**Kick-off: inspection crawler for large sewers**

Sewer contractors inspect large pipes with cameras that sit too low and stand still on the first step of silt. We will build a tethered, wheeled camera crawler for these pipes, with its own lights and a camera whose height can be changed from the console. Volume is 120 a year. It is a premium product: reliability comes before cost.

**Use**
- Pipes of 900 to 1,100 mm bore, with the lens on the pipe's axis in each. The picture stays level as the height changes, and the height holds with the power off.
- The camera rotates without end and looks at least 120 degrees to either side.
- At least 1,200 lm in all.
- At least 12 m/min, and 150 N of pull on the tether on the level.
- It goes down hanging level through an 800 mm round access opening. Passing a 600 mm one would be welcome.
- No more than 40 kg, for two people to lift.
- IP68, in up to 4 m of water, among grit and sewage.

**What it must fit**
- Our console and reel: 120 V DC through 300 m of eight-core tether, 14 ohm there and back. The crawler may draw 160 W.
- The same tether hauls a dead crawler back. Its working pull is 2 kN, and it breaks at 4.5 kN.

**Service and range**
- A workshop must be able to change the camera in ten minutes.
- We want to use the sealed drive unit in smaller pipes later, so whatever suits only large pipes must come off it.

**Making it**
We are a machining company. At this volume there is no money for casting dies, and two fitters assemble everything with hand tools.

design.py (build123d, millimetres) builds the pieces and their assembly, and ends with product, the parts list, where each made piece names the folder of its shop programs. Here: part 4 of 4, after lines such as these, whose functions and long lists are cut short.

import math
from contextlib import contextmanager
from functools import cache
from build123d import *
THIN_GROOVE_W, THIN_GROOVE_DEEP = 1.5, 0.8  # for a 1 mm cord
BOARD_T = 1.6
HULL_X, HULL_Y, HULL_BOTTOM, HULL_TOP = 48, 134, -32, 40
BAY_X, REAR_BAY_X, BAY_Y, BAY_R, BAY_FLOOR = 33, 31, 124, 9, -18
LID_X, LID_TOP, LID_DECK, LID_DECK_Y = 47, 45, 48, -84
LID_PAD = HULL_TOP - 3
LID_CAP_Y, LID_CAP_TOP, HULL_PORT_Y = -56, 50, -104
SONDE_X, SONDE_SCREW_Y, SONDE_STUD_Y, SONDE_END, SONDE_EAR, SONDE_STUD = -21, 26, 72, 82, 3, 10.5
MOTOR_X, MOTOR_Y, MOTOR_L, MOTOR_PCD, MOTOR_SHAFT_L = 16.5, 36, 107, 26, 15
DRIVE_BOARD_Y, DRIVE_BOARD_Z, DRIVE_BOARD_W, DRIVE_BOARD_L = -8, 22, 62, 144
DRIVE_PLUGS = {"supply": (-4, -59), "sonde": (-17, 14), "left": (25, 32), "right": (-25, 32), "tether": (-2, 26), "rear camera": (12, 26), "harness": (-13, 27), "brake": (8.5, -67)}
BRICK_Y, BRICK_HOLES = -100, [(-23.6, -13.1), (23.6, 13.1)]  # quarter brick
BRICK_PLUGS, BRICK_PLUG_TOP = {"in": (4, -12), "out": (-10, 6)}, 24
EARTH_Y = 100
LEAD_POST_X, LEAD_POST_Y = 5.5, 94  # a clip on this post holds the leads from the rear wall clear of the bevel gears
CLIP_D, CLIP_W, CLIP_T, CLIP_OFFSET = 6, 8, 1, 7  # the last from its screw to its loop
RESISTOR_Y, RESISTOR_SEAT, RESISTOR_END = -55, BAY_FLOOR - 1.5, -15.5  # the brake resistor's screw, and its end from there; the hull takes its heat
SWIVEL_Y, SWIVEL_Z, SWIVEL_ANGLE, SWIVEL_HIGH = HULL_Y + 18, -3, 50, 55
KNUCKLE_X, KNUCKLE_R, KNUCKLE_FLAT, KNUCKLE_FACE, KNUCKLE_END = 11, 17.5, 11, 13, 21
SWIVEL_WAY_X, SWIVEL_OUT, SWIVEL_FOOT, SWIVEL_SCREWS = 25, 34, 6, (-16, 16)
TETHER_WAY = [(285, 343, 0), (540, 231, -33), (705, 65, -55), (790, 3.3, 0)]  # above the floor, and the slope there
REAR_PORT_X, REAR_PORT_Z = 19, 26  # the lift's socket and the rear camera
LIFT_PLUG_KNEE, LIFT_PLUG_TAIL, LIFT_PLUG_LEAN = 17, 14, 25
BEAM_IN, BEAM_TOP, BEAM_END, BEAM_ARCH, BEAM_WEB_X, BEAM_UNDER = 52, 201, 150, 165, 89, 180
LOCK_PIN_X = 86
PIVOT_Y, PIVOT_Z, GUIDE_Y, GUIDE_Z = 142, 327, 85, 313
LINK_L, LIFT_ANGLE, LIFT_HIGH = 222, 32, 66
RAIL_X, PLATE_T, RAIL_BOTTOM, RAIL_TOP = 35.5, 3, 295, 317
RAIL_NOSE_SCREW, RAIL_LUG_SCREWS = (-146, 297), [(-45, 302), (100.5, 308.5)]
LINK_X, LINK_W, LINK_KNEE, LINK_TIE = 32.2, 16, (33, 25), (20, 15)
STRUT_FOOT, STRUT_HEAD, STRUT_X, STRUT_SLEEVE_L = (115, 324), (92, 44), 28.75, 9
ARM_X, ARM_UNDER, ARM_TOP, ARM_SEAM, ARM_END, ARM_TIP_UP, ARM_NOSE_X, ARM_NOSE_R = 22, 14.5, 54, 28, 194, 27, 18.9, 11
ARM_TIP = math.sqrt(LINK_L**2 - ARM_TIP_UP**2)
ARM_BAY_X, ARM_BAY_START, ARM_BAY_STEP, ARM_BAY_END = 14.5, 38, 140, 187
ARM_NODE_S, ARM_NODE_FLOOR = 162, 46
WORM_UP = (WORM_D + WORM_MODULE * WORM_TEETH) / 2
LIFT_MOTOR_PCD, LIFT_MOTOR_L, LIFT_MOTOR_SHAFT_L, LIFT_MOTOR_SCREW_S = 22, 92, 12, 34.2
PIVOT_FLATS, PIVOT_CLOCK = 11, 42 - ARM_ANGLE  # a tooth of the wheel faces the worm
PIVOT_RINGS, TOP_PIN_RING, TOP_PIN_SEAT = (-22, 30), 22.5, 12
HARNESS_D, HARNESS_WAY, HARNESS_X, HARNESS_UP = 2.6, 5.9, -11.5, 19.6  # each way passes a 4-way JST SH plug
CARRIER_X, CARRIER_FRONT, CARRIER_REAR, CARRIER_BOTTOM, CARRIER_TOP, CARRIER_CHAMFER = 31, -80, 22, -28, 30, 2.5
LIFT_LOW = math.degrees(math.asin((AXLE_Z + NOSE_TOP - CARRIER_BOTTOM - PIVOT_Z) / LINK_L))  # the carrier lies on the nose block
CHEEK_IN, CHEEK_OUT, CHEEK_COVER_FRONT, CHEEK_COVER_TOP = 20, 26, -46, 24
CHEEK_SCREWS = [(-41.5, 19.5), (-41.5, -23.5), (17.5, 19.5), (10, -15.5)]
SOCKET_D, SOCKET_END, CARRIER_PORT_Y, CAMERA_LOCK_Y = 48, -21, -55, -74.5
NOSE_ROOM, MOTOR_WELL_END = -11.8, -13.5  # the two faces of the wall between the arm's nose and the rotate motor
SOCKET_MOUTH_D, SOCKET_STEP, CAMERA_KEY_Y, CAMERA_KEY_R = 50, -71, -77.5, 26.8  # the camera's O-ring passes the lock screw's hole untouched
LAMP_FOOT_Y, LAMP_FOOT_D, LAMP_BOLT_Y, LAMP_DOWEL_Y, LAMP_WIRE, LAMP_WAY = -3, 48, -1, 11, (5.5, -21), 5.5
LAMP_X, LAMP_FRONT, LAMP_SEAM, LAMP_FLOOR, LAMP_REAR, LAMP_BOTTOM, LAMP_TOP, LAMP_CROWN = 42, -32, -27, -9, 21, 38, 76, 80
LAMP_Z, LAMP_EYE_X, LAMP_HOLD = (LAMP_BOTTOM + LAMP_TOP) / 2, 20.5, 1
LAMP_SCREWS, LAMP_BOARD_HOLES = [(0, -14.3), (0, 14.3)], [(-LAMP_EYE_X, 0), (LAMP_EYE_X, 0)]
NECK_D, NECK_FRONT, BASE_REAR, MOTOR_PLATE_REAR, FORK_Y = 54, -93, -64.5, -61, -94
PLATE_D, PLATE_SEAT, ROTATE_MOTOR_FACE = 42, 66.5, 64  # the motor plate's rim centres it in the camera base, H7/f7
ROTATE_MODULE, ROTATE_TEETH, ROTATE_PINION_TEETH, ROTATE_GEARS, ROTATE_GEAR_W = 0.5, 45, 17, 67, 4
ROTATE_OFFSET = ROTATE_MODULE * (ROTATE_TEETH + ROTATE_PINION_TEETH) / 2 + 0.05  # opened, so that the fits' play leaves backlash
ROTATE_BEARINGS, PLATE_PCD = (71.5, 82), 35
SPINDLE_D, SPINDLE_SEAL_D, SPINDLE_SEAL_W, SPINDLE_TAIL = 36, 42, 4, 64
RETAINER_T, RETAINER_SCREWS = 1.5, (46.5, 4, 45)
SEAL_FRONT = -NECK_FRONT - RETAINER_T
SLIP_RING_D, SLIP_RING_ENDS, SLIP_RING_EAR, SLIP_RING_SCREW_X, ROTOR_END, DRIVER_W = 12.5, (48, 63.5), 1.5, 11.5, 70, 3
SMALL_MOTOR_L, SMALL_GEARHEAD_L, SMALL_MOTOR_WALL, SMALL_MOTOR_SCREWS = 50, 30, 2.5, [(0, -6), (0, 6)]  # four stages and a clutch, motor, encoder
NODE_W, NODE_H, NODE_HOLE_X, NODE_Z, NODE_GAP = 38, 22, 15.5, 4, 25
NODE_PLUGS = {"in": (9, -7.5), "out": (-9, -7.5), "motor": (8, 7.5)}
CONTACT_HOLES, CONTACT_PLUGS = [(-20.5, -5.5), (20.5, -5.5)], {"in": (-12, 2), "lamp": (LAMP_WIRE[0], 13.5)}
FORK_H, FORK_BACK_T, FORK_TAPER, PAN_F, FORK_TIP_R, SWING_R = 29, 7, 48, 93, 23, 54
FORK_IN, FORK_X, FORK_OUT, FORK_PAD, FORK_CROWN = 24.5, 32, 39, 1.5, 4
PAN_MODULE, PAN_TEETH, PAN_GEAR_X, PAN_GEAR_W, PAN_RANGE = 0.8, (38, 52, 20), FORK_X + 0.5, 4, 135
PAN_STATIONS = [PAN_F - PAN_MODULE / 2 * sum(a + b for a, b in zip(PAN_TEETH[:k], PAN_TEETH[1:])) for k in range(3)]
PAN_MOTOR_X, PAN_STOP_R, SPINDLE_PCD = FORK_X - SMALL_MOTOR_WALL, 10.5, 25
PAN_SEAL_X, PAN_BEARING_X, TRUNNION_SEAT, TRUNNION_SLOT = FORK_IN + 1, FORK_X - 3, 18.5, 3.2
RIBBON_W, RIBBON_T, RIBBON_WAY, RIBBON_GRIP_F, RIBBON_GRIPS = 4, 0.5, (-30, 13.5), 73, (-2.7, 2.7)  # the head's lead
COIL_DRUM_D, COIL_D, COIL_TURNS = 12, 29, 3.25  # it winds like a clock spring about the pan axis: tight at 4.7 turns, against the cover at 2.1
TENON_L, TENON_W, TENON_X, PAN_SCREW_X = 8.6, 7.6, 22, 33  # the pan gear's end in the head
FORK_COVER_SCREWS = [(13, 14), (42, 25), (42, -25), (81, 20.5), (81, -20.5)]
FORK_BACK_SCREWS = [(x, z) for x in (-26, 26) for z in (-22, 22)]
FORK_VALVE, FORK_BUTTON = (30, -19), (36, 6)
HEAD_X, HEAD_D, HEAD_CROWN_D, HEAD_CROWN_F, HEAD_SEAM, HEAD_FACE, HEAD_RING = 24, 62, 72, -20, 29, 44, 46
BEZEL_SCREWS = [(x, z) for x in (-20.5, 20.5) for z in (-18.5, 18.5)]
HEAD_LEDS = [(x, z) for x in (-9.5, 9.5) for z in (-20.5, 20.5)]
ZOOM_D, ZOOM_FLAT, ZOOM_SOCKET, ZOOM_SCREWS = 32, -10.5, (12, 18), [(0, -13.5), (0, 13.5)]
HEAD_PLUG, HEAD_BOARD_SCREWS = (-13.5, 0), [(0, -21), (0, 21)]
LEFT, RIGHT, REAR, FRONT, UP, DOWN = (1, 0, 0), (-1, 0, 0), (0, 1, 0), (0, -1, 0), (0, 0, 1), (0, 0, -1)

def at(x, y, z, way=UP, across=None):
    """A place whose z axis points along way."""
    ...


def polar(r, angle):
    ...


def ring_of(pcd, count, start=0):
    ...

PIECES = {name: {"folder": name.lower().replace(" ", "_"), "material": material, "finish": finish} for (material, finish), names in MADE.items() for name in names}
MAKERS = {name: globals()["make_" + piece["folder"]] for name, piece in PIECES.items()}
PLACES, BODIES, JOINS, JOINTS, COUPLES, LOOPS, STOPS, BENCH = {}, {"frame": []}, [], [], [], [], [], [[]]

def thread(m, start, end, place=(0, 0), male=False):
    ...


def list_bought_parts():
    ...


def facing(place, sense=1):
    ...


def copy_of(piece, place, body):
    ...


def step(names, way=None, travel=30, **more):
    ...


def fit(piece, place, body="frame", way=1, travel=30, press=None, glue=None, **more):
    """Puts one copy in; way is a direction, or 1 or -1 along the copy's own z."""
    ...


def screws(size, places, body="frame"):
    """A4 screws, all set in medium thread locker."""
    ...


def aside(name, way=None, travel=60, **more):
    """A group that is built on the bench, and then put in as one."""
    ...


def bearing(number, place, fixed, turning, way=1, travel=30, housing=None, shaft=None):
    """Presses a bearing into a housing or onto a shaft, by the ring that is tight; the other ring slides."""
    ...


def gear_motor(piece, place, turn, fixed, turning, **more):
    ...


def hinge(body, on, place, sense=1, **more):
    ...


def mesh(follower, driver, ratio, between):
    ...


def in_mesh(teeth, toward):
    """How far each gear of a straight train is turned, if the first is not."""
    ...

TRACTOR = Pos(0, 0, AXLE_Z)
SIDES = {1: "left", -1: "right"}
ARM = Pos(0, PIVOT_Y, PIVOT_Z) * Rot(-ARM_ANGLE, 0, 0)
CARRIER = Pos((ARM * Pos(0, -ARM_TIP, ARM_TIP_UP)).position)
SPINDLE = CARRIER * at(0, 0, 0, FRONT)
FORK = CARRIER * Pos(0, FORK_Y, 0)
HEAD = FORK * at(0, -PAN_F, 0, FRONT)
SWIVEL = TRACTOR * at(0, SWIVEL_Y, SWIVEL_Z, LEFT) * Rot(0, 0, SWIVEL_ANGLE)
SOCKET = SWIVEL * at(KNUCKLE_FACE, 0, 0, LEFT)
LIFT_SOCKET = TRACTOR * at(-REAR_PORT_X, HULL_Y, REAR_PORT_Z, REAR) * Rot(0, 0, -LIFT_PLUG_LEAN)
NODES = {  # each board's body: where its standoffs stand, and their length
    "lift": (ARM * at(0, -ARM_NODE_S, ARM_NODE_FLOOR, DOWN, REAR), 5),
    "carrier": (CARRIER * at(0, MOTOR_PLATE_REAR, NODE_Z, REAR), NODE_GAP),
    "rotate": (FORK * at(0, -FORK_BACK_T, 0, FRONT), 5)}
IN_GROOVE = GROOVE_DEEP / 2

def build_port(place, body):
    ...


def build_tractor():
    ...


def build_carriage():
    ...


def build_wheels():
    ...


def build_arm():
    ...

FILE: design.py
def build_carrier(arm):
    with aside("carrier", FRONT):
        carrier = fit("Carrier", CARRIER, "carrier")
        for s in SIDES:
            fit("Pivot bush 14", CARRIER * at(s * CHEEK_IN, 0, 0, (-s, 0, 0)), "carrier", press=carrier, path=[[-s * 10, 0, 0], [0, 50, 0]])
        fit("Dowel 8x16", CARRIER * Pos(0, LAMP_DOWEL_Y, LAMP_BOTTOM - 8), "carrier", press=carrier)
        build_port(CARRIER * Pos(0, CARRIER_PORT_Y, CARRIER_TOP), "carrier")
        # The lamp's lead is crimped with its grommet on it; its lower end is drawn out of the socket's mouth and plugged into the loose contact board.
        fit("Lead grommet", CARRIER * Pos(*LAMP_WIRE, LAMP_BOTTOM - 4), "carrier", press=carrier)
        floor = CARRIER * at(0, SOCKET_END, 0, FRONT)
        with aside("contact board", FRONT, 70):  # the camera's pads meet its spring contacts, so the camera has no lead
            JOINS.append([fit("Contact board", floor, "carrier"), fit("Spring contacts", floor * Pos(0, NODE_Z, BOARD_T), "carrier"), "solder"])
        screws("ISO4762 M2x5", [floor * Pos(x, z, BOARD_T) for x, z in CONTACT_HOLES], "carrier")
    for s, name in SIDES.items():
        place = CARRIER * at(0, 0, 0, (s, 0, 0))
        with aside(f"{name} top pin", facing(place)):
            pin = fit("Top pin", place, "lift", press=arm)
            fit("Top pin O ring", place * Pos(0, 0, TOP_PIN_RING), "lift")
            if s < 0:
                fit("Cable bush 9x15.5", place * Pos(0, 0, 10), "lift", glue=pin)
        fit("Carrier O ring", CARRIER * at(s * (CHEEK_OUT - IN_GROOVE), 0, 0, LEFT), "carrier", s)
        fit(f"{name.title()} carrier cover", CARRIER, "carrier", (s, 0, 0))
        screws("ISO4762 M2.5x8", [CARRIER * at(s * (CARRIER_X - 2.6), y, z, (s, 0, 0)) for y, z in CHEEK_SCREWS], "carrier")
    forward, rise = polar(1, LIFT_ANGLE)
    link = at(0, GUIDE_Y, GUIDE_Z, RIGHT, (0, -forward, rise))
    with aside("guide links", DOWN, 120):
        fit("Guide rod", link)
        for s in SIDES:
            with aside(f"{SIDES[s]} guide link", (s, 0, 0)):
                plate = fit("Guide link", link * Pos(0, 0, -s * (LINK_X + PLATE_T / 2) - PLATE_T / 2), "guide links")
                for u in (0, LINK_L):
                    fit("Pivot bush 8", link * at(u, 0, -s * LINK_X, (0, 0, s)), "guide links", press=plate)
        fit("Link tie", link * Pos(*LINK_TIE), "guide links", UP)
        for s in SIDES:
            screws("ISO7380 M3x8", [link * at(*LINK_TIE, s * (LINK_X + PLATE_T), (0, 0, s))], "guide links")
    for s in SIDES:
        pin = link * at(LINK_L, 0, s * CARRIER_X, (0, 0, s))
        fit("Link pin", pin, "carrier")
        screws("ISO10642 M4x12", [pin * Pos(0, 0, 7.5)], "carrier")
    hinge("carrier", "lift", CARRIER * at(0, 0, 0, LEFT))
    hinge("guide links", "frame", link)
    LOOPS.append({"between": ["guide links", "carrier"], "at": list((link * Pos(LINK_L, 0)).position), "axis": LEFT})


def build_rail(s):
    out, rod, tube = (s, 0, 0), f"{SIDES[s]} strut rod", f"{SIDES[s]} strut tube"
    foot, head = Vector(s * STRUT_X, *STRUT_FOOT), (ARM * Pos(s * STRUT_X, -STRUT_HEAD[0], STRUT_HEAD[1])).position
    lower, upper = at(s * RAIL_X, *STRUT_FOOT, (-s, 0, 0)), at(s * ARM_X, head.Y, head.Z, out)
    line, face = (head - foot).normalized(), s * (RAIL_X + PLATE_T)
    with aside(f"{SIDES[s]} rail", out, 40):
        fit("Rail", at(s * (RAIL_X + PLATE_T / 2) - PLATE_T / 2, 0, 0, LEFT))
        fit("Strut sleeve", lower)
        step([copy_of("Strut rod", at(*foot, LEFT, tuple(line)), rod), copy_of("Strut tube", at(*head, LEFT, tuple(-line)), tube)], facing(lower))
        screws("ISO7380 M3x12", [lower * Pos(0, 0, STRUT_SLEEVE_L)])
        fit("Strut sleeve", upper, "lift", -1)
    screws("ISO7380 M5x10", [at(face, *p, out) for p in (RAIL_NOSE_SCREW, RAIL_LUG_SCREWS[1])])
    screws("ISO4017 M5x12", [at(face, *RAIL_LUG_SCREWS[0], out)])
    hinge(rod, "frame", at(*foot, LEFT))
    JOINTS.append({"name": tube, "type": "slide", "on": rod, "moves": tube, "at": list(head), "axis": list(line)})
    LOOPS.append({"between": [tube, "lift"], "at": list(head), "axis": LEFT})
    return upper


def build_lift():
    sleeves = {1: build_rail(1)}
    with aside("lift", RIGHT, 90):
        build_carrier(build_arm())
    sleeves[-1] = build_rail(-1)
    for s in SIDES:
        screws("ISO7380 M5x12", [at(s * (RAIL_X + PLATE_T), GUIDE_Y, GUIDE_Z, (s, 0, 0))])
        screws("ISO7380 M3x14", [sleeves[s] * Pos(0, 0, STRUT_SLEEVE_L)], "lift")
    cap = at(RAIL_X + PLATE_T, PIVOT_Y, PIVOT_Z, LEFT)
    fit("End cap", cap)
    screws("ISO10642 M5x12", [cap * Pos(0, 0, 4)])


def build_optics():
    """The head's lead is drawn out of the shell and plugged in; its slack is then wound onto the trunnion's drum."""
    with aside("optics", FRONT, 70):
        fit("Zoom module", HEAD, "pan")
        fit("Head board", HEAD * Pos(0, 0, HEAD_SEAM), "pan")
        screws("ISO4762 M2x5", [HEAD * Pos(x, y, HEAD_SEAM + BOARD_T) for x, y in ZOOM_SCREWS], "pan")
    screws("ISO4762 M2x6", [HEAD * Pos(x, y, HEAD_SEAM + BOARD_T) for x, y in HEAD_BOARD_SCREWS], "pan")
    with aside("bezel", FRONT):
        bezel = fit("Bezel", HEAD, "pan")
        fit("Lens window", HEAD * Pos(0, 0, HEAD_RING - 3.9), "pan", glue=bezel)
        for place in (HEAD * Pos(x, y, HEAD_FACE - 1.9) for x, y in HEAD_LEDS):
            fit("Light guide", place * Rot(180, 0, 0), "pan", glue=fit("LED window", place, "pan", glue=bezel))
        fit("Bezel O ring", HEAD * Pos(0, 0, HEAD_SEAM + IN_GROOVE), "pan", -1)
    screws("ISO4762 M2.5x16", [HEAD * Pos(x, z, HEAD_FACE - 4) for x, z in BEZEL_SCREWS], "pan")


def build_node(body):
    place, gap = NODES[body]
    for s in (-1, 1):
        fit(f"Standoff M2x{gap}", place * Pos(s * NODE_HOLE_X, 0), body)
    fit("Node board", place * Pos(0, 0, gap), body)
    screws("ISO4762 M2x5", [place * Pos(s * NODE_HOLE_X, 0, gap + BOARD_T) for s in (-1, 1)], body)


def build_fork():
    fork = fit("Fork", FORK, "rotate")
    turns, shafts = in_mesh(PAN_TEETH, 0), [FORK * at(0, -f, 0, LEFT) for f in PAN_STATIONS]
    motor = gear_motor("Camera motor", shafts[2] * Pos(0, 0, PAN_MOTOR_X), turns[2], "rotate", "pan motor")
    screws("ISO10642 M2x5", [shafts[2] * Pos(u, v, FORK_X) for u, v in SMALL_MOTOR_SCREWS], "rotate")
    pinion = fit("Pan pinion", shafts[2] * Pos(0, 0, PAN_GEAR_X) * Rot(0, 0, turns[2]), "pan motor", glue=motor)
    screws("ISO4762 M2.5x4", [shafts[0] * Pos(-PAN_STOP_R, 0, FORK_X)], "rotate")
    fit("Camera valve", FORK * at(FORK_X, -FORK_VALVE[0], FORK_VALVE[1], LEFT), "rotate")
    for s in SIDES:
        pivot = FORK * at(0, -PAN_F, 0, (s, 0, 0))
        fit("Shaft seal 10", pivot * Pos(0, 0, PAN_SEAL_X), "rotate", press=fork)
        bearing("6700", pivot * Pos(0, 0, PAN_BEARING_X), "rotate", "pan", housing=fork)
    for z in RIBBON_GRIPS:  # two sleeved pins pinch the outer end of the lead's coil
        post = FORK * at(0, -RIBBON_GRIP_F, z, RIGHT)
        fit("Grip sleeve", post * Pos(0, 0, PAN_GEAR_X), "rotate", press=fit("Dowel 3x8", post * Pos(0, 0, PAN_GEAR_X + RIBBON_W - 8), "rotate", press=fork))
    with aside("head shell", FRONT, 80):
        shell = fit("Head shell", HEAD, "pan")
        fit("Small O ring", shafts[0] * Pos(0, 0, TENON_X - THIN_GROOVE_DEEP / 2), "pan")
    for s, name in SIDES.items():
        out = (s, 0, 0)
        pivot, cap = FORK * at(0, -PAN_F, 0, out), FORK * at(0, -PAN_STATIONS[1], 0, out)
        if s > 0:
            fit("Pan gear", pivot, "pan")
            screws("ISO4762 M3x16", [pivot * Pos(0, 0, PAN_SCREW_X)], "pan")
        else:
            with aside("trunnion", out):  # the head's lead is threaded through it before the slit bush goes in
                fit("Cable bush 6x14", pivot * Pos(0, 0, TRUNNION_SEAT - 1), "pan", glue=fit("Trunnion", pivot, "pan", press=shell))
            build_optics()
        fit("Cheek O ring", FORK * at(s * (FORK_X - IN_GROOVE), 0, 0, LEFT), "rotate", s)
        with aside(f"{name} fork cover", out):
            fit(f"{name.title()} fork cover", FORK, "rotate")
            fit("Stem O ring", cap * Pos(0, 0, FORK_OUT - THIN_GROOVE_DEEP / 2), "rotate")
            fit("Cheek cap", cap, "rotate")
            fit("Small O ring", cap * Pos(0, 0, FORK_X + THIN_GROOVE_DEEP / 2), "rotate", -1)
            if s > 0:
                idler = fit("Pan idler", cap * Pos(0, 0, PAN_GEAR_X) * Rot(0, 0, turns[1]), "pan idler", -1)
        screws("ISO4762 M2.5x8", [FORK * at(s * (FORK_OUT - 3.2), -f, z, out) for f, z in FORK_COVER_SCREWS], "rotate")
        screws("ISO10642 M3x14", [cap * Pos(0, 0, FORK_OUT + 2)], "rotate")
    fit("Fork O ring", FORK * at(0, -FORK_BACK_T - IN_GROOVE, 0, REAR), "rotate")
    hinge("rotate", "carrier", FORK * at(0, 0, 0, FRONT))
    hinge("pan", "rotate", shafts[0], range=[-PAN_RANGE, PAN_RANGE])
    hinge("pan idler", "rotate", shafts[1] * Pos(0, 0, PAN_GEAR_X))
    hinge("pan motor", "rotate", shafts[2] * Pos(0, 0, PAN_GEAR_X))
    mesh("pan idler", "pan", -PAN_TEETH[0] / PAN_TEETH[1], [idler, "Pan gear-1"])
    mesh("pan motor", "pan idler", -PAN_TEETH[1] / PAN_TEETH[2], [pinion, idler])


def build_neck():
    fit("Fork back", FORK, "rotate")
    fit("Flange O ring", FORK * at(0, -IN_GROOVE, 0, REAR), "rotate")
    spindle = fit("Spindle", SPINDLE, "rotate", REAR)
    screws("ISO10642 M3x12", [FORK * at(u, -FORK_BACK_T, v, FRONT) for u, v in ring_of(SPINDLE_PCD, 4, 45)], "rotate")
    with aside("camera base", REAR):
        base = fit("Camera base", SPINDLE, "carrier")
        fit("Base O ring", SPINDLE * Pos(0, 0, 68), "carrier", -1)
        for z, way in zip(ROTATE_BEARINGS, (-1, 1)):
            bearing("6803", SPINDLE * Pos(0, 0, z), "carrier", "rotate", way, housing=base)
        with aside("spindle seal", FRONT):
            fit("Spindle seal", SPINDLE * Pos(0, 0, SEAL_FRONT - SPINDLE_SEAL_W), "carrier", press=base)
            fit("Spindle O ring", SPINDLE * Pos(0, 0, SEAL_FRONT - SPINDLE_SEAL_W / 2), "carrier")
        fit("Seal retainer", SPINDLE * Pos(0, 0, SEAL_FRONT), "carrier")
        screws("ISO10642 M2x6", [SPINDLE * Pos(u, v, -NECK_FRONT) for u, v in ring_of(*RETAINER_SCREWS)], "carrier")
        fit("Dowel 3x8", CARRIER * at(0, CAMERA_KEY_Y, CAMERA_KEY_R, DOWN), "carrier", -1, press=base)
    gear = fit("Rotate gear", SPINDLE, "rotate", -1)
    JOINS.append([fit("Circlip", SPINDLE * Pos(0, 0, ROTATE_GEARS - 1), "rotate", -1), spindle, "snap"])
    face, turn = SPINDLE * Pos(0, -ROTATE_OFFSET, ROTATE_MOTOR_FACE) * Rot(0, 0, 90), in_mesh((ROTATE_TEETH, ROTATE_PINION_TEETH), -90)[1] - 90
    with aside("rotate drive", REAR):  # the rotor's leads go through the spindle ahead of it
        fit("Motor plate", SPINDLE, "carrier")
        motor = gear_motor("Camera motor", face, turn, "carrier", "rotate motor")
        screws("ISO10642 M2x5", [face * Pos(u, v, SMALL_MOTOR_WALL) for u, v in SMALL_MOTOR_SCREWS], "carrier")
        pinion = fit("Rotate pinion", face * Pos(0, 0, ROTATE_GEARS - ROTATE_MOTOR_FACE) * Rot(0, 0, turn), "rotate motor", glue=motor)
        step([copy_of("Slip ring stator", SPINDLE, "carrier"), copy_of("Slip ring rotor", SPINDLE, "rotate")], REAR)
        screws("ISO4762 M2x6", [SPINDLE * at(s * SLIP_RING_SCREW_X, 0, -MOTOR_PLATE_REAR - SLIP_RING_EAR, DOWN) for s in (-1, 1)], "carrier")
    screws("ISO4762 M2.5x10", [SPINDLE * at(u, v, -MOTOR_PLATE_REAR, DOWN) for u, v in ring_of(PLATE_PCD, 3, 90)], "carrier")
    for body in ("carrier", "rotate"):  # both lie open while the slip ring is plugged into them
        build_node(body)
    hinge("rotate motor", "carrier", face)
    mesh("rotate motor", "rotate", -ROTATE_TEETH / ROTATE_PINION_TEETH, [pinion, gear])


def build_camera():
    with aside("camera", FRONT, 70):
        build_fork()
        with aside("neck", REAR):  # the leads of head and pan motor are plugged in before it closes the fork
            build_neck()
        screws("ISO10642 M3x12", [FORK * at(x, 0, z, REAR) for x, z in FORK_BACK_SCREWS], "rotate")
    screws("ISO10642 M4x10", [CARRIER * at(0, CAMERA_LOCK_Y, CARRIER_BOTTOM, DOWN)], "carrier")


def build_lamp():
    """The housing goes down over its lead with the front open; the lead is plugged in, and the front closed last."""
    across = lambda y, x=0, z=0: CARRIER * at(x, y, LAMP_Z + z, FRONT)
    with aside("lamp", UP):
        fit("Lamp housing", CARRIER, "carrier", press="Lead grommet-1")
        fit("Lamp board", across(LAMP_FLOOR), "carrier")
        screws("ISO4762 M2x6", [across(LAMP_FLOOR - BOARD_T, *p) for p in LAMP_BOARD_HOLES], "carrier")
    screws("ISO4762 M6x40", [CARRIER * Pos(0, LAMP_BOLT_Y, LAMP_CROWN - 10)], "carrier")
    fit("Lamp O ring", across(LAMP_SEAM + IN_GROOVE), "carrier")
    with aside("lamp front", FRONT):
        front = fit("Lamp front", CARRIER, "carrier")
        for s in SIDES:
            fit("Lamp window", across(LAMP_FRONT + 2.9, s * LAMP_EYE_X), "carrier", glue=front)
            fit("Reflector", CARRIER * at(s * LAMP_EYE_X, LAMP_SEAM, LAMP_Z, REAR), "carrier", glue=front)
    screws("ISO10642 M3x10", [across(LAMP_FRONT, *p) for p in LAMP_SCREWS], "carrier")


def cable(d, *runs, finish="black rubber"):
    """A cable along straight runs (body, place, corners), bent to 3.3 diameters at each corner that names no radius after its place."""
    corners = [(body, (place * Pos(*p[:3])).position) for body, place, points in runs for p in points]
    radii = [p[3] if len(p) == 4 else 3.3 * d for _, _, points in runs for p in points]
    ways = [(b[1] - a[1]).normalized() for a, b in zip(corners, corners[1:])]
    through = [(*corners[0], ways[0])]
    for (body, point), radius, before, after in zip(corners[1:], radii[1:], ways, ways[1:]):
        back = radius * math.tan(math.radians(before.get_angle(after)) / 2)
        through += [(body, point - before * back, before), (body, point + after * back, after)] if back > 0.01 else [(body, point, after)]
    through.append((*corners[-1], ways[-1]))
    return {"d": d, "finish": finish, "through": [[body, list(point), list(way)] for body, point, way in through]}


def cores(d, apart, body, place, points):
    """A lead of loose cores, of which a red and a black one are drawn"""
    return [cable(d, (body, place * Pos(Vector(apart) * s * 0.6 * d), points), finish=f"{colour} plastic") for s, colour in ((1, "red"), (-1, "black"))]


def hull_cables():
    over, board, brick, motor_end = LID_PAD - 2, DRIVE_BOARD_Z + BOARD_T, BAY_FLOOR + BRICK_PLUG_TOP, MOTOR_Y - MOTOR_L
    plug = lambda name: [(DRIVE_PLUGS[name][0], DRIVE_PLUGS[name][1] + DRIVE_BOARD_Y, z) for z in (over, board)]
    converter = lambda name: [(BRICK_PLUGS[name][0], BRICK_PLUGS[name][1] + BRICK_Y, z) for z in (over, brick)]
    hull = lambda *points: ("frame", TRACTOR, points)
    knuckle = lambda s: ("tether swivel", SWIVEL, [(KNUCKLE_FACE - 8, 0, s * 1.5), (0, 0, s * 6.5)])
    inlet = lambda s: [(s * SWIVEL_WAY_X, y, SWIVEL_Z) for y in (SWIVEL_Y, BAY_Y)]
    clip_x, clip_z, apart = LEAD_POST_X - CLIP_OFFSET, DRIVE_BOARD_Z + CLIP_T + CLIP_D / 2, CLIP_D / 5
    clipped = lambda s, tier: [(clip_x + s * apart, LEAD_POST_Y + y, clip_z + tier * apart) for y in (10, tier - 8)]
    rear_port = lambda s, name: [*[(s * REAR_PORT_X, y, REAR_PORT_Z) for y in (HULL_Y - 9, 114)], *clipped(s, 1), (s * 10, 70, over), *plug(name)]
    return [
        cable(2.5, knuckle(1), hull(*inlet(1), *clipped(1, -1), (2, 66, over), *converter("in"))),
        cable(2.4, knuckle(-1), hull(*inlet(-1), *clipped(-1, -1), (-2, 66, over), *plug("tether"))),
        cable(3, hull(converter("out")[1], *[(*point[:2], board + 4) for point in (converter("out")[0], (DRIVE_PLUGS["supply"][0], DRIVE_BOARD_Y - DRIVE_BOARD_L / 2 - 4))])),
        *[cable(3, hull((s * 25, motor_end, 4), (s * 25, motor_end - 14, 4), (s * 25, motor_end - 14, over), *plug(name))) for s, name in SIDES.items()],
        *cores(1.5, LEFT, *hull((3, RESISTOR_Y + RESISTOR_END, RESISTOR_SEAT + 2.5), (3, motor_end - 6, RESISTOR_SEAT + 2.5), (8.5, motor_end - 6, 4), (8.5, motor_end - 15, 16),
                                (8.5, motor_end - 15, over), *plug("brake"))),
        *cores(0.8, LEFT, *hull((SONDE_X, SONDE_STUD_Y, LID_TOP - SONDE_STUD), (SONDE_X, SONDE_STUD_Y, over - 5), *plug("sonde"))),
        cable(1.2, ("tether swivel", SWIVEL, [(KNUCKLE_FACE - 8, -2.5, -1.5), (-1.4, -1.2, -6)]),
              hull(*[(x, y, z - 1.9) for x, y, z in inlet(-1)], (-15, BAY_Y - 4, SWIVEL_Z - 3), (0, EARTH_Y + 15, BAY_FLOOR + 2), (0, EARTH_Y + 10, BAY_FLOOR + 2)), finish="green and yellow plastic"),
        cable(2, hull(*rear_port(1, "rear camera"))),
        cable(HARNESS_D, hull(*rear_port(-1, "harness")))]


def lift_cables():
    pivot, motor_end = at(0, PIVOT_Y, PIVOT_Z, LEFT) * Rot(0, 0, PIVOT_CLOCK), -ARM_BAY_START - LIFT_MOTOR_L
    node, contacts = ARM_NODE_FLOOR - NODES["lift"][1] - BOARD_T, SOCKET_END - BOARD_T - 1.4
    plug = lambda name, level: [(NODE_PLUGS[name][1], NODE_PLUGS[name][0] - ARM_NODE_S, t) for t in (level, node)]
    (in_x, in_z), (lamp_x, lamp_z) = CONTACT_PLUGS.values()
    return [
        cable(HARNESS_D, ("frame", LIFT_SOCKET, [(0, -LIFT_PLUG_TAIL, LIFT_PLUG_KNEE)]),
              ("frame", pivot, [(0, -27, -31.5), (0, 0, -31.5), (0, 0, -12), (0, 9.6, -12)]),
              ("lift", ARM, [(HARNESS_X, -14.5, HARNESS_UP), (HARNESS_X, motor_end, HARNESS_UP), *plug("in", HARNESS_UP)])),
        cable(2.4, ("lift", ARM, [(5, motor_end, WORM_UP - 8), *plug("motor", WORM_UP - 8)])),
        cable(2.4, ("lift", ARM, [*reversed(plug("out", ARM_TIP_UP)), (0, 2 - ARM_BAY_END, ARM_TIP_UP), (0, -ARM_TIP, ARM_TIP_UP), (-9, -ARM_TIP, ARM_TIP_UP)]),
              ("carrier", CARRIER, [(-28, 0.6, 0), (-28, contacts - 1.5, in_z), (in_x, contacts, in_z)])),
        cable(1.8, ("carrier", CARRIER, [(lamp_x, contacts, lamp_z), (lamp_x, contacts, lamp_z + 4), (*LAMP_WIRE, SOCKET_D / 2), (*LAMP_WIRE, LAMP_Z), (lamp_x, LAMP_FLOOR - BOARD_T, LAMP_Z)]))]


def head_lead(edge):
    """A flat cable of eight cores, of which the two at its edges are drawn"""
    (out_x, row), (way_y, way_z), front = NODE_PLUGS["out"], RIBBON_WAY, -FORK_BACK_T - NODES["rotate"][1] - BOARD_T
    x, steps, outer, inner = edge - PAN_GEAR_X - RIBBON_W / 2, round(12 * COIL_TURNS), COIL_D / 2, COIL_DRUM_D / 2 + 1
    spiral = [polar(outer + (inner - outer) * k / steps, 30 * k) for k in range(1, steps)]
    coil = [(x, u - PAN_F, v, 0.8 * math.hypot(u, v)) for u, v in spiral]
    fixed = [(out_x - edge, front, row), (out_x - edge, front - 5.5, row), (out_x - edge, front - 5.5, way_z), (out_x - edge, way_y - edge, way_z), (x, way_y - edge, way_z),
             (x, 9 - RIBBON_GRIP_F, way_z), (x, 5 - RIBBON_GRIP_F, 0), (x, outer - PAN_F, 0)]
    return cable(RIBBON_T, ("rotate", FORK, fixed + coil[:-12]), ("pan", FORK, [*coil[-12:], (x, -PAN_F, inner), (x, -PAN_F, edge)]),
                 ("pan", HEAD, [(ZOOM_FLAT - 2, edge, 0), (ZOOM_FLAT - 2, edge, ZOOM_SOCKET[0])]), finish="red plastic" if edge > 0 else "black plastic")


def camera_cables():
    (in_x, row), (out_x, _), (motor_x, motor_row) = NODE_PLUGS.values()
    rear, front = MOTOR_PLATE_REAR + NODE_GAP + BOARD_T, -FORK_BACK_T - NODES["rotate"][1] - BOARD_T  # the faces of the two node boards
    edge, encoder = NODE_H / 2 + 2, PAN_MOTOR_X - SMALL_MOTOR_L + 4
    return [
        *cores(0.8, LEFT, "carrier", CARRIER, [(motor_x, rear, NODE_Z - motor_row), (motor_x, rear + 7, NODE_Z - motor_row), (0, rear + 7, 8.2 - ROTATE_OFFSET),
                                               (0, SOCKET_END + 1.5, 8.2 - ROTATE_OFFSET), (0, MOTOR_WELL_END - 3, 6.8 - ROTATE_OFFSET)]),
        *cores(0.8, LEFT, "carrier", CARRIER, [(0, -SLIP_RING_ENDS[0], 0), (0, 5 - SLIP_RING_ENDS[0], 0), (out_x, rear - 4, NODE_Z + edge + 2), (out_x, rear + 8, NODE_Z + edge + 2),
                                               (out_x, rear + 8, NODE_Z - row), (out_x, rear, NODE_Z - row)]),
        *cores(0.8, LEFT, "rotate", FORK, [(0, -ROTOR_END - FORK_Y, 0), (0, front + 5, 0), (in_x, front + 5, -edge - 2), (in_x, front - 8, -edge - 2), (in_x, front - 8, row), (in_x, front, row)]),
        *cores(0.8, UP, "rotate", FORK, [(motor_x, front, motor_row), (motor_x, front - 7.5, motor_row), (encoder, front - 7.5, motor_row), (encoder, 5 - PAN_STATIONS[2], 5)]),
        *[head_lead(s * (RIBBON_W - RIBBON_T) / 2) for s in (1, -1)],
        *cores(0.8, REAR, "pan", HEAD, [(ZOOM_FLAT - 2, 0, ZOOM_SOCKET[1]), (*HEAD_PLUG, HEAD_SEAM)])]


def lay_cables():
    end = SOCKET * Pos(0, 0, 74)
    tether = [["tether swivel", list(end.position), facing(end)], *[["frame", [0, y, z], [0, *polar(1, slope)]] for y, z, slope in TETHER_WAY]]
    return [{"d": 6.5, "finish": "#d9a27c plastic", "through": tether}, *hull_cables(), *lift_cables(), *camera_cables()]


def placed(piece):
    shape = MAKERS[piece]()
    return [place * shape for place in PLACES[piece]]


if __name__ == "__main__":
    list_bought_parts()
    build_tractor()
    build_carriage()
    build_lift()
    build_lamp()
    build_camera()
    wheels = build_wheels()
    PIECES["Port plug"]["threads"] = [thread(12, -1.6, -5.8, male=True)]
    PIECES["Lowering pin"]["threads"] = [thread(6, -2, -9, male=True)]
    PIECES["Lid"]["threads"] = [thread(12, LID_DECK, LID_PAD, (0, HULL_PORT_Y))]
    PIECES["Carrier"]["threads"] = [thread(12, CARRIER_TOP, SOCKET_D / 2, (0, CARRIER_PORT_Y))]
    PIECES["Side beam"]["threads"] = [thread(6, BEAM_TOP, BEAM_TOP - 11, (LOCK_PIN_X, 0))]
    assembly = Compound(children=[
        *placed("Hull"),  # Hull
        *placed("Nose block"),  # Nose block
        *placed("Axle"),  # Axle
        *placed("Axle gear"),  # Axle gear
        *placed("Drive axle"),  # Drive axle
        *placed("Axle idler"),  # Axle idler
        *placed("Side cover"),  # Side cover
        *placed("Motor bracket"),  # Motor bracket
        *placed("Pinion shaft"),  # Pinion shaft
        *placed("Drive board"),  # Drive board
        *placed("Tether knuckle"),  # Tether knuckle
        *placed("Swivel block"),  # Swivel block
        *placed("Lid"),  # Lid
        *placed("Lid cap"),  # Lid cap
        *placed("Port plate"),  # Port plate
        *placed("Port plug"),  # Port plug
        *placed("Middle hub"),  # Middle hub
        *placed("Middle tyre"),  # Middle tyre
        *placed("End cap"),  # End cap
        *placed("Base plate"),  # Base plate
        *placed("Side beam"),  # Side beam
        *placed("Lowering pin"),  # Lowering pin
        *placed("Leg"),  # Leg
        *placed("Input hub"),  # Input hub
        *placed("Input shaft"),  # Input shaft
        *placed("Input gear"),  # Input gear
        *placed("Bearing cap"),  # Bearing cap
        *placed("Leg idler"),  # Leg idler
        *placed("Wheel shaft"),  # Wheel shaft
        *placed("Wheel gear"),  # Wheel gear
        *placed("Leg cover"),  # Leg cover
        *placed("Wheel hub"),  # Wheel hub
        *placed("Mirrored leg"),  # Mirrored leg
        *placed("Mirrored leg cover"),  # Mirrored leg cover
        *placed("Rail"),  # Rail
        *placed("Strut sleeve"),  # Strut sleeve
        *placed("Arm"),  # Arm
        *placed("Gear case"),  # Gear case
        *placed("Pivot shaft"),  # Pivot shaft
        *placed("Worm shaft"),  # Worm shaft
        *placed("Case cap"),  # Case cap
        *placed("Node board"),  # Node board
        *placed("Arm cover"),  # Arm cover
        *placed("Strap lug"),  # Strap lug
        *placed("Carrier"),  # Carrier
        *placed("Contact board"),  # Contact board
        *placed("Top pin"),  # Top pin
        *placed("Left carrier cover"),  # Left carrier cover
        *placed("Right carrier cover"),  # Right carrier cover
        *placed("Guide rod"),  # Guide rod
        *placed("Guide link"),  # Guide link
        *placed("Link tie"),  # Link tie
        *placed("Link pin"),  # Link pin
        *placed("Fork"),  # Fork
        *placed("Pan pinion"),  # Pan pinion
        *placed("Head shell"),  # Head shell
        *placed("Pan gear"),  # Pan gear
        *placed("Left fork cover"),  # Left fork cover
        *placed("Cheek cap"),  # Cheek cap
        *placed("Pan idler"),  # Pan idler
        *placed("Trunnion"),  # Trunnion
        *placed("Head board"),  # Head board
        *placed("Bezel"),  # Bezel
        *placed("Right fork cover"),  # Right fork cover
        *placed("Fork back"),  # Fork back
        *placed("Spindle"),  # Spindle
        *placed("Camera base"),  # Camera base
        *placed("Rotate gear"),  # Rotate gear
        *placed("Motor plate"),  # Motor plate
        *placed("Rotate pinion"),  # Rotate pinion
        *placed("Lamp housing"),  # Lamp housing
        *placed("Lamp board"),  # Lamp board
        *placed("Lamp front"),  # Lamp front
        *placed("Inner rim"),  # Inner rim
        *placed("Outer rim"),  # Outer rim
        *placed("Seal retainer"),  # Seal retainer
        *placed("Nose O ring"),  # Nose O ring
        *placed("Fill valve"),  # Fill valve
        *placed("Relief valve"),  # Relief valve
        *placed("Bearing 6801 outer"),  # Bearing 6801 outer
        *placed("Bearing 6801 inner"),  # Bearing 6801 inner
        *placed("Bearing 6001 outer"),  # Bearing 6001 outer
        *placed("Bearing 6001 inner"),  # Bearing 6001 inner
        *placed("Idler pin 8x16"),  # Idler pin 8x16
        *placed("Needle bearing HK0808"),  # Needle bearing HK0808
        *placed("Side O ring"),  # Side O ring
        *placed("Shaft seal 12"),  # Shaft seal 12
        *placed("Bevel wheel"),  # Bevel wheel
        *placed("Needle bearing HK1210"),  # Needle bearing HK1210
        *placed("Drive motor"),  # Drive motor
        *placed("Drive motor shaft"),  # Drive motor shaft
        *placed("Bevel pinion"),  # Bevel pinion
        *placed("Thrust washer"),  # Thrust washer
        *placed("Earth terminal"),  # Earth terminal
        *placed("Toothed washer"),  # Toothed washer
        *placed("Converter"),  # Converter
        *placed("Standoff M3x40"),  # Standoff M3x40
        *placed("Gap pad"),  # Gap pad
        *placed("Cable bush 7x9"),  # Cable bush 7x9
        *placed("Swivel O ring"),  # Swivel O ring
        *placed("Cable bush 7x14"),  # Cable bush 7x14
        *placed("Block O ring"),  # Block O ring
        *placed("Tether socket"),  # Tether socket
        *placed("Tether plug"),  # Tether plug
        *placed("Rear camera"),  # Rear camera
        *placed("Lift socket"),  # Lift socket
        *placed("Lift plug"),  # Lift plug
        *placed("Cable clip"),  # Cable clip
        *placed("Lid O ring"),  # Lid O ring
        *placed("Lid cap O ring"),  # Lid cap O ring
        *placed("Sonde coil"),  # Sonde coil
        *placed("Port O ring"),  # Port O ring
        *placed("Input O ring"),  # Input O ring
        *placed("Bearing 6803 outer"),  # Bearing 6803 outer
        *placed("Bearing 6803 inner"),  # Bearing 6803 inner
        *placed("Shaft seal 17"),  # Shaft seal 17
        *placed("Spigot O ring"),  # Spigot O ring
        *placed("Idler pin 8x20"),  # Idler pin 8x20
        *placed("Needle bearing HK0810"),  # Needle bearing HK0810
        *placed("Bearing 6002 outer"),  # Bearing 6002 outer
        *placed("Bearing 6002 inner"),  # Bearing 6002 inner
        *placed("Leg O ring"),  # Leg O ring
        *placed("Shaft seal 15"),  # Shaft seal 15
        *placed("Grease plug"),  # Grease plug
        *placed("Strut rod"),  # Strut rod
        *placed("Strut tube"),  # Strut tube
        *placed("Lift motor"),  # Lift motor
        *placed("Lift motor shaft"),  # Lift motor shaft
        *placed("Pivot bush 15"),  # Pivot bush 15
        *placed("Bearing 7000 outer"),  # Bearing 7000 outer
        *placed("Bearing 7000 inner"),  # Bearing 7000 inner
        *placed("Worm wheel"),  # Worm wheel
        *placed("Pivot O ring"),  # Pivot O ring
        *placed("Harness potting"),  # Harness potting
        *placed("Worm"),  # Worm
        *placed("Standoff M2x5"),  # Standoff M2x5
        *placed("Arm O ring"),  # Arm O ring
        *placed("Small O ring"),  # Small O ring
        *placed("Blanking plug"),  # Blanking plug
        *placed("Pivot bush 14"),  # Pivot bush 14
        *placed("Spring contacts"),  # Spring contacts
        *placed("Top pin O ring"),  # Top pin O ring
        *placed("Carrier O ring"),  # Carrier O ring
        *placed("Cable bush 9x15.5"),  # Cable bush 9x15.5
        *placed("Pivot bush 8"),  # Pivot bush 8
        *placed("Camera motor"),  # Camera motor
        *placed("Camera motor shaft"),  # Camera motor shaft
        *placed("Camera valve"),  # Camera valve
        *placed("Bearing 6700 outer"),  # Bearing 6700 outer
        *placed("Bearing 6700 inner"),  # Bearing 6700 inner
        *placed("Cheek O ring"),  # Cheek O ring
        *placed("Stem O ring"),  # Stem O ring
        *placed("Cable bush 6x14"),  # Cable bush 6x14
        *placed("Zoom module"),  # Zoom module
        *placed("Lens window"),  # Lens window
        *placed("LED window"),  # LED window
        *placed("Light guide"),  # Light guide
        *placed("Bezel O ring"),  # Bezel O ring
        *placed("Fork O ring"),  # Fork O ring
        *placed("Flange O ring"),  # Flange O ring
        *placed("Base O ring"),  # Base O ring
        *placed("Spindle seal"),  # Spindle seal
        *placed("Circlip"),  # Circlip
        *placed("Slip ring stator"),  # Slip ring stator
        *placed("Slip ring rotor"),  # Slip ring rotor
        *placed("Lead grommet"),  # Lead grommet
        *placed("Lamp O ring"),  # Lamp O ring
        *placed("Lamp window"),  # Lamp window
        *placed("Reflector"),  # Reflector
        *placed("Brake resistor"),  # Brake resistor
        *placed("Case O ring"),  # Case O ring
        *placed("Shaft seal 10"),  # Shaft seal 10
        *placed("Grip sleeve"),  # Grip sleeve
        *placed("Spindle O ring"),  # Spindle O ring
        *placed("Standoff M2x25"),  # Standoff M2x25
        *placed("Tyre"),  # Tyre
        *placed("Inner tube"),  # Inner tube
        *placed("Cap screw M5x20"),  # Cap screw M5x20
        *placed("Countersunk screw M3x10"),  # Countersunk screw M3x10
        *placed("Cap screw M3x25"),  # Cap screw M3x25
        *placed("Cap screw M5x40"),  # Cap screw M5x40
        *placed("Cap screw M3x6"),  # Cap screw M3x6
        *placed("Cap screw M3x20"),  # Cap screw M3x20
        *placed("Dowel 4x12"),  # Dowel 4x12
        *placed("Cap screw M5x12"),  # Cap screw M5x12
        *placed("Button screw M3x8"),  # Button screw M3x8
        *placed("Thin nut M8"),  # Thin nut M8
        *placed("Button screw M2.5x6"),  # Button screw M2.5x6
        *placed("Countersunk screw M5x12"),  # Countersunk screw M5x12
        *placed("Cap screw M6x25"),  # Cap screw M6x25
        *placed("Cap screw M8x20"),  # Cap screw M8x20
        *placed("Dowel 8x16"),  # Dowel 8x16
        *placed("Countersunk screw M3x12"),  # Countersunk screw M3x12
        *placed("Cap screw M3x8"),  # Cap screw M3x8
        *placed("Cap screw M3x10"),  # Cap screw M3x10
        *placed("Button screw M3x12"),  # Button screw M3x12
        *placed("Button screw M5x10"),  # Button screw M5x10
        *placed("Hexagon bolt M5x12"),  # Hexagon bolt M5x12
        *placed("Cap screw M2.5x8"),  # Cap screw M2.5x8
        *placed("Dowel 3x14"),  # Dowel 3x14
        *placed("Cap screw M2x5"),  # Cap screw M2x5
        *placed("Button screw M5x6"),  # Button screw M5x6
        *placed("Button screw M2.5x8"),  # Button screw M2.5x8
        *placed("Countersunk screw M4x12"),  # Countersunk screw M4x12
        *placed("Button screw M5x12"),  # Button screw M5x12
        *placed("Button screw M3x14"),  # Button screw M3x14
        *placed("Cap screw M2x6"),  # Cap screw M2x6
        *placed("Cap screw M2.5x4"),  # Cap screw M2.5x4
        *placed("Cap screw M3x16"),  # Cap screw M3x16
        *placed("Countersunk screw M3x14"),  # Countersunk screw M3x14
        *placed("Cap screw M2.5x16"),  # Cap screw M2.5x16
        *placed("Dowel 3x8"),  # Dowel 3x8
        *placed("Countersunk screw M4x10"),  # Countersunk screw M4x10
        *placed("Cap screw M6x40"),  # Cap screw M6x40
        *placed("Countersunk screw M2x5"),  # Countersunk screw M2x5
        *placed("Countersunk screw M2x6"),  # Countersunk screw M2x6
        *placed("Cap screw M2.5x10"),  # Cap screw M2.5x10
        *placed("Cap screw M3x45"),  # Cap screw M3x45
        *placed("Countersunk screw M4x35"),  # Countersunk screw M4x35
        *placed("Countersunk screw M6x16"),  # Countersunk screw M6x16
    ])
    product = {
        "name": "Sewer inspection crawler on a large-pipe carriage",
        "yearly": 120,
        "pieces": PIECES, "bodies": BODIES, "joins": JOINS, "joints": JOINTS, "stops": STOPS, "loops": LOOPS, "couples": COUPLES, "order": BENCH[0],
        "rolls": {"along": FRONT, "wheels": wheels},

        "drives": [
            # 5.5 N m x 2 x 35 / 28 x 0.9, less 0.4 for the seals, for a side's two wheels; 20 rpm, 15 m a minute.
            # While both sides run forward the drive board holds each to 10.3 N m: 172 N on the tether, where 201 N would lift the front wheels.
            *[{"joint": f"{name} rear wheel", "by": [f"Drive motor-{k}", f"Drive motor shaft-{k}"], "rated": 12, "peak": 12, "speed": 120} for k, name in enumerate(SIDES.values(), 1)],
            # 1.2 N m x 30 x 0.42; the worm locks itself
            {"joint": "lift", "by": ["Lift motor-1", "Lift motor shaft-1"], "rated": 15, "peak": 22, "speed": 6},
            # 0.25 N m x 45 / 17 x 0.9, and x 38 / 20 x 0.88
            {"joint": "rotate", "by": ["Camera motor-2", "Camera motor shaft-2"], "rated": 0.59, "peak": 0.8, "speed": 22},
            {"joint": "pan", "by": ["Camera motor-1", "Camera motor shaft-1"], "rated": 0.41, "peak": 0.55, "speed": 31}],
        "tools": [{"on": "Carrier-1", "at": list(FORK.position), "payload_kg": 0.6}, {"on": "Bezel-1", "at": list((HEAD * Pos(0, 0, HEAD_RING)).position), "payload_kg": 0}],
        # Rails: 120 V DC 2.5 A, floating and fused in the console; 300 m of tether, 14 ohm, leave 99 V at the full load of 146 W. 24 V 8 A from the converter to the drive board, fused there;
        #   24 V 2 A to the lift's socket, behind a fuse of its own; 12 V 0.2 A for sonde and rear camera; 3.3 V 0.1 A from a step-down converter on the drive board and on each node board.
        # The tether's eight contacts: 120 V (2), CAN (2), balanced video (2), signal ground, and the console's earth, which bonds the hull at a screw of its own.
        # Drive motors and encoders: a DRV8874 each (6 A peak, limited to 2.1 A) on the drive board, cooled by the motors' bracket, by a six-core lead.
        #   A gate lowers the limit to 1.8 A when both run forward. The controller lowers it further by the hull's tilt, and stops them if the nose rises 5 degrees within a second.
        # Hauled back, the motors feed the 24 V rail: the drive board's chopper holds it to 27 V with the brake resistor on the hull's floor, by a two-core lead.
        # Sonde and rear camera: 12 V from high-side switches on the drive board. The video switch, the line driver and the hull's tilt and pressure sensors sit on that board.
        # The bus (24 V, CAN, video; eight cores, two 4-way plugs at each board) runs from the lift's socket through the hollow base pivot to the arm's node board,
        #   through the hollow top pin to the contact board, over its spring contacts to the camera's rear node board, and through the slip ring to the fork's.
        # Lift, rotate and pan motors with their encoders: the DRV8871 of these three node boards (limited to 0.7 A), a lead each.
        #   The lift waits while the crawler turns or backs, so that the crawler draws no more than 160 W.
        # Lamp (9 W, 1100 lm) and head lights (4 W, 400 lm): a current regulator on each LED board, dimmed by the rear node board and by the zoom module.
        # The zoom module's lead is a flat cable that lies coiled round the hollow trunnion: panning winds it by 3/8 of a turn either way, and twists nothing.
        # The emergency stop is on the console and cuts the tether's supply; the bridges stop when CAN falls silent. No joint has a brake.
        # Lift and rotate read their angles from their node boards' accelerometers, against the hull's, and need no homing; the pan finds its zero at its stop.
        # The hull, and the lift with the camera, are two rooms, each filled with gas to 0.5 bar and watched by a pressure sensor. The legs are packed with grease.
        "cables": lay_cables(),
        "show": [
            {"light": True, "seconds": 0.3}, {"move": {"roll": 300}, "seconds": 1.5}, {"move": {"lift": LIFT_HIGH - LIFT_ANGLE}, "seconds": 1.3},
            {"move": {"pan": -80}, "seconds": 0.8}, {"move": {"rotate": 360}, "seconds": 1.8}, {"move": {"pan": 0, "lift": LIFT_LOW - LIFT_ANGLE}, "seconds": 1.3}],
        "spec": {"grams": 33000, "volts": 120, "watts": 160, "ip": 68},
    }
